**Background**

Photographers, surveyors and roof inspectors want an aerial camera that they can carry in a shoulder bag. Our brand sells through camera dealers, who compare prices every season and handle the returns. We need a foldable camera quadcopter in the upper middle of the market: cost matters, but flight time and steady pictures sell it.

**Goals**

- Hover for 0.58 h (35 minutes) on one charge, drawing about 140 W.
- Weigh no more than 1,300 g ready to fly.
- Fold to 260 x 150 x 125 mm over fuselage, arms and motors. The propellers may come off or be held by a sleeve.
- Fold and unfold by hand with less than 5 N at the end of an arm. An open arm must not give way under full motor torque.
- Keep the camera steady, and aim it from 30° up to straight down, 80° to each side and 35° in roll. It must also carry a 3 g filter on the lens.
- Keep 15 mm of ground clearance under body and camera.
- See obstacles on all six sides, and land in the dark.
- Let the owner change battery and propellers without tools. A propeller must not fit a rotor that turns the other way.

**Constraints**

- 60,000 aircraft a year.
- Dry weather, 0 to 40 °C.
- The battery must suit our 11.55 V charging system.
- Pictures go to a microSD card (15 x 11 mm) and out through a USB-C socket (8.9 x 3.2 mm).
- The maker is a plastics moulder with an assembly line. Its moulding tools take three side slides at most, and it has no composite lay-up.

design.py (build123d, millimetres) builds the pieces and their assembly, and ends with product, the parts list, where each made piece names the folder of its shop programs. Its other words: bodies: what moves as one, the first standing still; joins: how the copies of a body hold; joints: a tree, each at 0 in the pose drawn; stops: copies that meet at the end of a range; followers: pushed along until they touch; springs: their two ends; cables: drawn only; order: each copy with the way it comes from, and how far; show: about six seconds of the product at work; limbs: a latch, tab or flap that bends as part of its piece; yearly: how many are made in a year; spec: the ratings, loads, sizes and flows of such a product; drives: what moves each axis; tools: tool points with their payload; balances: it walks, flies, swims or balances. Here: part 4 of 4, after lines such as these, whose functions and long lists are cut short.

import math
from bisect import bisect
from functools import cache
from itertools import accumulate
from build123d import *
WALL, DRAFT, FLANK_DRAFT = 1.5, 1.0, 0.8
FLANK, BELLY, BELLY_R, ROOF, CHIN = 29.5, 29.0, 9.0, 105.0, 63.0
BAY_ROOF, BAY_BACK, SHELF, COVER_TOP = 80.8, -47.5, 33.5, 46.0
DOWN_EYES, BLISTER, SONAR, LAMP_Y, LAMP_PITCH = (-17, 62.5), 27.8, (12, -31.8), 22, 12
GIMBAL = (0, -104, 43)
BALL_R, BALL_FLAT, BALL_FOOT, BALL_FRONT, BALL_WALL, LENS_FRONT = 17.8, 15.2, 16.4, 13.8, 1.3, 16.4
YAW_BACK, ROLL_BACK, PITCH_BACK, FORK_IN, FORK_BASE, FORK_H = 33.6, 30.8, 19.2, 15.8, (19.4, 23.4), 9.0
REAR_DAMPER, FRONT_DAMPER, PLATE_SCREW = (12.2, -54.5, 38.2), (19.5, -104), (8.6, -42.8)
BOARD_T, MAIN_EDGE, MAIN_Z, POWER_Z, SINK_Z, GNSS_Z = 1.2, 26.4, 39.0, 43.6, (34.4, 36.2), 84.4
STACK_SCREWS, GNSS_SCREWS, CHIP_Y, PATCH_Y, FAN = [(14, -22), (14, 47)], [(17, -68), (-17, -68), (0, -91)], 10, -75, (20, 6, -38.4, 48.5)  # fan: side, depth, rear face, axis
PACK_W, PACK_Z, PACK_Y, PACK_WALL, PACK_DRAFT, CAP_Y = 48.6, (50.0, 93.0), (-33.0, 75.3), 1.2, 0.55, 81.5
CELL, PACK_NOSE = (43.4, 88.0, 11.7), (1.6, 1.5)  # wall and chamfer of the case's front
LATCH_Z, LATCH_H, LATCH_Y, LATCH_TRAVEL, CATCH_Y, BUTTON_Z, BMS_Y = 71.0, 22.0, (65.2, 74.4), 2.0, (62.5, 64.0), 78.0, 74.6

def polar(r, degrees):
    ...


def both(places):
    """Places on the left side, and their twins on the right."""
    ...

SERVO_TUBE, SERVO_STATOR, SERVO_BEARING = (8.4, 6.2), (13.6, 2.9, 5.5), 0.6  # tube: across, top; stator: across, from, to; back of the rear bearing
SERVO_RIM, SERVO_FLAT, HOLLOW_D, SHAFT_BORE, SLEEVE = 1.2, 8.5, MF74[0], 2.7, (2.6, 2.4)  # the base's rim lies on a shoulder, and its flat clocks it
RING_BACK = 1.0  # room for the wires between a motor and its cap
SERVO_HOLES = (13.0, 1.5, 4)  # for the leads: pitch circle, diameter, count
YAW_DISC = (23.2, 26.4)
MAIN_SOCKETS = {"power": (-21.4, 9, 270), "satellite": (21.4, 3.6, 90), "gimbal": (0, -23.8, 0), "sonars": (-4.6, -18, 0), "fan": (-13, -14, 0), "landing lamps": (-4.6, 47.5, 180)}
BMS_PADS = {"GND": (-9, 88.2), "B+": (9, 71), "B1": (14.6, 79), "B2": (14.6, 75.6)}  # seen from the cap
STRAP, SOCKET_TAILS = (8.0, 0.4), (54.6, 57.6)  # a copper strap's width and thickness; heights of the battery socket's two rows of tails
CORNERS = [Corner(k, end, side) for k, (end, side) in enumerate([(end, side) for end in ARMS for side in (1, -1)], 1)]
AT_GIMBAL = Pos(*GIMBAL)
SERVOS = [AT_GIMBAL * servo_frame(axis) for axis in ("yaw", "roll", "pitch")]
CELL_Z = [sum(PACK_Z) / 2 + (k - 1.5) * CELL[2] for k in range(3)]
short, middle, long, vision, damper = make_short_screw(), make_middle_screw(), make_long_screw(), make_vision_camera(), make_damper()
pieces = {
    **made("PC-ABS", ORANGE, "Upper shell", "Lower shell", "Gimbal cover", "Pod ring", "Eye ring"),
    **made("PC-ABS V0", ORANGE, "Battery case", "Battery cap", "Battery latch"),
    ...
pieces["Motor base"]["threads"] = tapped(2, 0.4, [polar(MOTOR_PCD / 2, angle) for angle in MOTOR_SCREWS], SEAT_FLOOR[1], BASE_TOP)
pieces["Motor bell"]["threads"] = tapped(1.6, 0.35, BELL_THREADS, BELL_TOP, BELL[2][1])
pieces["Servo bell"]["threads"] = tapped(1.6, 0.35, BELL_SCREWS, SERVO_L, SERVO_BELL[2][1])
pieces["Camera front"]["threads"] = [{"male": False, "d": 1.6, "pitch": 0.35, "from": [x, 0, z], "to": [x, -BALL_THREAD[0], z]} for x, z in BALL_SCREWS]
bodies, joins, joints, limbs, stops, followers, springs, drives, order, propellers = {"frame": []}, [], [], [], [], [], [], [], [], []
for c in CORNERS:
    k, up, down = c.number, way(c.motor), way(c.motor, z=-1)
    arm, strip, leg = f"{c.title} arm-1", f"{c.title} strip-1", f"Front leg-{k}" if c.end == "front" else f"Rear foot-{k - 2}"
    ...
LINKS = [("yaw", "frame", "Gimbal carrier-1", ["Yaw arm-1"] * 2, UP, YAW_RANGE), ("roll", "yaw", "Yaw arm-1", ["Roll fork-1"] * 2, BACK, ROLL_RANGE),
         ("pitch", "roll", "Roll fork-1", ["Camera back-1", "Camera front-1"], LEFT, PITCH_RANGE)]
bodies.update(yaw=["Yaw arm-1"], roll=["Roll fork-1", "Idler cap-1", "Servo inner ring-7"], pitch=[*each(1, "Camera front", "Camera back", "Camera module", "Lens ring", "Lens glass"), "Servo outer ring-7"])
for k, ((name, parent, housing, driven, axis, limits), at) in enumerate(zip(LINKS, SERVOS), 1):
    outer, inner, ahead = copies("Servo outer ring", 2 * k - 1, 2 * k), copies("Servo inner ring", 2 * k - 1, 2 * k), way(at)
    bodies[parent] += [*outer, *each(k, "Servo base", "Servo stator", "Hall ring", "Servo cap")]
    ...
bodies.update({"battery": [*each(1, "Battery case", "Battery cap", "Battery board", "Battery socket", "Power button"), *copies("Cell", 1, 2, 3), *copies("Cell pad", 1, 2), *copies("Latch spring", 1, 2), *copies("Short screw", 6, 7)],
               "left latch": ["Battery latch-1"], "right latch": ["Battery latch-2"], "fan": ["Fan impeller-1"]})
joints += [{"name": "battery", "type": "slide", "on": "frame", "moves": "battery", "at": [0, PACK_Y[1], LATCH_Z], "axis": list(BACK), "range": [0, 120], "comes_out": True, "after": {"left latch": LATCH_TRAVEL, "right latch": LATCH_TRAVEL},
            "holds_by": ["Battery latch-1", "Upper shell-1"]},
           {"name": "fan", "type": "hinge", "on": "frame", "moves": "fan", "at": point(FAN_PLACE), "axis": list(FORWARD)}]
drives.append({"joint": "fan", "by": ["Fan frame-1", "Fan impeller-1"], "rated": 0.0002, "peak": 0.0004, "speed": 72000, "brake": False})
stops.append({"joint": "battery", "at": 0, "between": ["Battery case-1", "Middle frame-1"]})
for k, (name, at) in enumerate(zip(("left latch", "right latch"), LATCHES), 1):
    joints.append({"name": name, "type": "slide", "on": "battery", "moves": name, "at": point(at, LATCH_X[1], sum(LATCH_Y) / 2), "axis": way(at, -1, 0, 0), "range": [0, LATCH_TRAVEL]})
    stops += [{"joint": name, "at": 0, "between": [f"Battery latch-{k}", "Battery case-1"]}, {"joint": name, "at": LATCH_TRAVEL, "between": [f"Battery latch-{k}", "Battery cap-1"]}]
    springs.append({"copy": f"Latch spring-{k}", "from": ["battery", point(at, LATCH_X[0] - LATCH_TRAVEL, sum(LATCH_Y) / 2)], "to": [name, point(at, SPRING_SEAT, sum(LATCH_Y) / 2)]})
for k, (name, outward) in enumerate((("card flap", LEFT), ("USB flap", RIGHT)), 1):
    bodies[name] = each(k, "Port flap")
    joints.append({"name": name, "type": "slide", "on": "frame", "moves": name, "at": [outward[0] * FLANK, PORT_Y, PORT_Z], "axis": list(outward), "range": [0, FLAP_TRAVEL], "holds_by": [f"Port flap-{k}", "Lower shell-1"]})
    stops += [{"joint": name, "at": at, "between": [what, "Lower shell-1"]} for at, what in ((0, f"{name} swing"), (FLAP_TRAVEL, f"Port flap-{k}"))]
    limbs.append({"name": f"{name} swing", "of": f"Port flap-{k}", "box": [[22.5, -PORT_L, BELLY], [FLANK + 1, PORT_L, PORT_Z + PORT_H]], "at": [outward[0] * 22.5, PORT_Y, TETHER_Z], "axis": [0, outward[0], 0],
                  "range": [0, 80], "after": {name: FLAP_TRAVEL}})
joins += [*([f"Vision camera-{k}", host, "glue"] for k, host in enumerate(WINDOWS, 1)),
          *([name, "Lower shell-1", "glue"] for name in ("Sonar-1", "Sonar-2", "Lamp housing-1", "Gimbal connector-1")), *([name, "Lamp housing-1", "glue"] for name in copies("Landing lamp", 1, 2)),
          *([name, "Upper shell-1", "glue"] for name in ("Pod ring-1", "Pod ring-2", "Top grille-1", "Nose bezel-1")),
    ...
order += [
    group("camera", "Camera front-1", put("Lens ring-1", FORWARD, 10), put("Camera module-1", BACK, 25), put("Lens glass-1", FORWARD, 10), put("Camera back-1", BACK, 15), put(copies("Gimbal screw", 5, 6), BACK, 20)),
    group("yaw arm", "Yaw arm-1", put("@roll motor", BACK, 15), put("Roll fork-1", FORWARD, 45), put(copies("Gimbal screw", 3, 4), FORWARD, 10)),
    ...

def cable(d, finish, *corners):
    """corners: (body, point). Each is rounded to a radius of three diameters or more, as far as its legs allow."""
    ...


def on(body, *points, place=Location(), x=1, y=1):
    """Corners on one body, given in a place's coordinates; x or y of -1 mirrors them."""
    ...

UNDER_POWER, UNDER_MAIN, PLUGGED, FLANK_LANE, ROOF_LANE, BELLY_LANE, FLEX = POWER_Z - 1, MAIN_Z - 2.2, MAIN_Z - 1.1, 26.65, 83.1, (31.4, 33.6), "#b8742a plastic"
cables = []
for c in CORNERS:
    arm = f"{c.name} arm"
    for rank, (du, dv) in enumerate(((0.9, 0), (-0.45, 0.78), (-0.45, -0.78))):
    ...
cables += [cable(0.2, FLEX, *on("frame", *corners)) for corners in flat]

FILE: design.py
# Pairs of leads: sonars, landing lamps and fan
for lead, finish in ((0.3, "red rubber"), (-0.3, "black rubber")):
    (sx, sy, _), (lx, ly, _), (fx, fy, _) = (MAIN_SOCKETS[name] for name in ("sonars", "landing lamps", "fan"))
    low, high = BELLY_LANE
    pairs = [[(x, y + lead, BELLY + 6.6), (x, y + lead, UNDER_MAIN), (x / 3, y + lead, UNDER_MAIN), (x / 3 + lead, y + 5, high), (x * 0.6 + lead, -23, low), (x * 0.6 + lead, -2, low), (x * 0.4 + lead, -2, high),
              (x * 0.4 + lead, -22, high), (sx + lead + x / 10, -22, UNDER_MAIN), (sx + lead + x / 10, sy - 2, PLUGGED)] for x, y in both([SONAR])]
    pairs += [[(lead, y, BLISTER + WALL + 1.6), (lead, y, high), (x + lead, y + 4, high), (x + lead, 72, high), (x + lead, 72, UNDER_MAIN), (lx + lead + pole, 54, UNDER_MAIN), (lx + lead + pole, ly + 2, PLUGGED)]
              for x, y, pole in ((-7.4, LAMP_Y - LAMP_PITCH / 2, -1.2), (-6.2, LAMP_Y + LAMP_PITCH / 2, 1.2))]
    pairs.append([(lead - 6, FAN[2], 39), (lead - 6, -35, 39), (lead - 10.1, -28, UNDER_MAIN + 0.9), (lead - 10.1, -19, UNDER_MAIN), (fx + lead, fy - 3.6, UNDER_MAIN), (fx + lead, fy - 2, PLUGGED)])
    cables += [cable(0.5, finish, *on("frame", *corners)) for corners in pairs]

# The gimbal's flexible circuit, and its harness, 0.5 thick where it lies flat, with a tail to each motor
behind_motor, HARNESS_T = RING_BACK / 2 + 0.05, 0.5
folded = [(MAIN_SOCKETS["gimbal"][1], PLUGGED), (-42, PLUGGED), (-42, 36.6), (-26, 36.6), (-26, 35.3), (-44.6, 35.3), (-44.6, SHELF - 0.5), (PLATE_SCREW[1] - 0.9, SHELF - 0.5)]
cables += [cable(0.2, FLEX, *on("frame", *((x, y, z) for y, z in folded))) for x in (-3.5, 3.5)]
to_yaw = (on("frame", (0, PLATE_SCREW[1] - 0.9, SHELF - 1.2), (0, -58.6, SHELF - 1.2))
          + on("frame", (0, 45, -1), (0, 41.2, 12.4), (0, 25.4, 30.9), (0, 11.6, 30.9), (0, 11.2, YAW_BACK + behind_motor), place=AT_GIMBAL))
to_roll = (to_yaw + on("frame", (0, 0, YAW_BACK + behind_motor), (0, 0, YAW_BACK - 3), place=AT_GIMBAL)
           + on("yaw", (0, 0, YAW_DISC[0] - 0.9), (0, 11, YAW_DISC[0] - 0.5), (5.9, 15, 22.3), (5.9, 30.2, 12.4), (0, ROLL_BACK + behind_motor, 11.4), place=AT_GIMBAL))
to_pitch = (to_roll + on("yaw", (0, ROLL_BACK + behind_motor, 0), (0, ROLL_BACK - 3, 0), place=AT_GIMBAL)
            + on("roll", (0, FORK_BASE[0] - 0.4, 0), (7.2, FORK_BASE[0] - 0.4, 0), (15, 10.8, 0), (15.4, 9.35, 0), (PITCH_BACK + behind_motor, 9.35, 0), place=AT_GIMBAL))
cables.append(cable(HARNESS_T, "black plastic", *to_pitch, *on("roll", (PITCH_BACK + behind_motor, 0, 0), (PITCH_BACK - 3, 0, 0), place=AT_GIMBAL), *on("pitch", (7.6, 0, 0), (7.6, 4.5, 0), (2, 4.5, 0), (2, 0, 0), place=AT_GIMBAL)))
for (_, parent, *_), at, turn, trunk in zip(LINKS, SERVOS, (270, 90, 0), (to_yaw, to_roll, to_pitch)):
    x, y = polar(SERVO_HOLES[0] / 2, turn)
    cables.append(cable(HARNESS_T, "black plastic", *trunk, *on(parent, (x, y, -behind_motor), (x, y, SERVO_RIM), place=at)))
    cables += [cable(0.2, "copper", *on(parent, *((*polar(5.5, turn + lead), z) for z in (1.5, SERVO_STATOR[1] - 0.5)), place=at)) for lead in (-40, 0, 40)]

# In the battery, whose welded cells and keyed case allow one polarity: sleeved copper straps in series from tab to tab, and with a fold into the board's two slots; thin wires for the cells' taps
tab_y, board_y, (low, middle, high) = PACK_Y[0] + PACK_NOSE[0] + CELL[1] + 4, BMS_Y - BOARD_T, (z + CELL[2] / 2 for z in CELL_Z)
pads = {net: (-x, board_y, z) for net, (x, z) in BMS_PADS.items()}
cables += [cable(STRAP[1], "copper", *on("battery", (x, tab_y, a), (x, tab_y + 2, a), (x, tab_y + 2, b), (x, tab_y, b))) for x, a, b in ((9, low, middle), (-9, middle, high))]
for net, x, z, fold, d, finish in (("B+", -9, low, 84, STRAP[1], "red rubber"), ("GND", 9, high, 68, STRAP[1], "black rubber"), ("B1", -12.6, high, 64, 0.6, "white rubber"), ("B2", 5.4, middle, 60, 0.6, "white rubber")):
    u, _, w = pads[net]
    aside = u if net in ("B+", "GND") else u - 1
    cables.append(cable(d, finish, *on("battery", (x, tab_y, z), (x, tab_y + 3.4, z), (aside, tab_y + 4, fold), (aside, tab_y + 8, fold), (u, tab_y + 8.4, w), pads[net])))


def rotors(degrees):
    return {f"{c.name} rotor": -c.hand * degrees for c in CORNERS}


product = {
    "name": "Folding camera quadcopter",
    "yearly": 60000,
    "pieces": pieces,
    "bodies": bodies,
    "joins": joins,
    "joints": joints,
    "limbs": limbs,
    "stops": stops,
    "followers": followers,
    "springs": springs,
    "drives": drives,
    "tools": [{"on": "Camera module-1", "at": [0, GIMBAL[1] - LENS_FRONT, GIMBAL[2]], "payload_kg": 0.003}],  # a filter on the lens
    "balances": True,
    "cables": cables,
    "order": order,
    "show": [{"move": {**rotors(720), "fan": 720, "pitch": 40, "yaw": 60}, "seconds": 1.2, "steady": True},
             {"move": {**rotors(1800), "fan": 1800, "pitch": 90, "yaw": -60}, "seconds": 1.2, "steady": True},
             {"move": {**rotors(2880), "fan": 2880, "pitch": -25, "yaw": 0, "roll": 30}, "seconds": 1.2, "steady": True},
             {"move": {**rotors(3600), "fan": 3600, "pitch": 0, "roll": 0}, "seconds": 1},
             {"move": {joint: angle + rotors(3600).get(joint, 0) for c in CORNERS for joint, angle in c.stowed.items()}, "seconds": 0.6},
             *({"move": {f"{c.name} fold": abs(c.fold) for c in pair}, "seconds": 0.8} for pair in (CORNERS[2:], CORNERS[:2]))],
    "spec": {"size": [None, None, 110], "grams": 1150, "volts": 11.55, "watts": 140, "run_hours": 0.58},
}
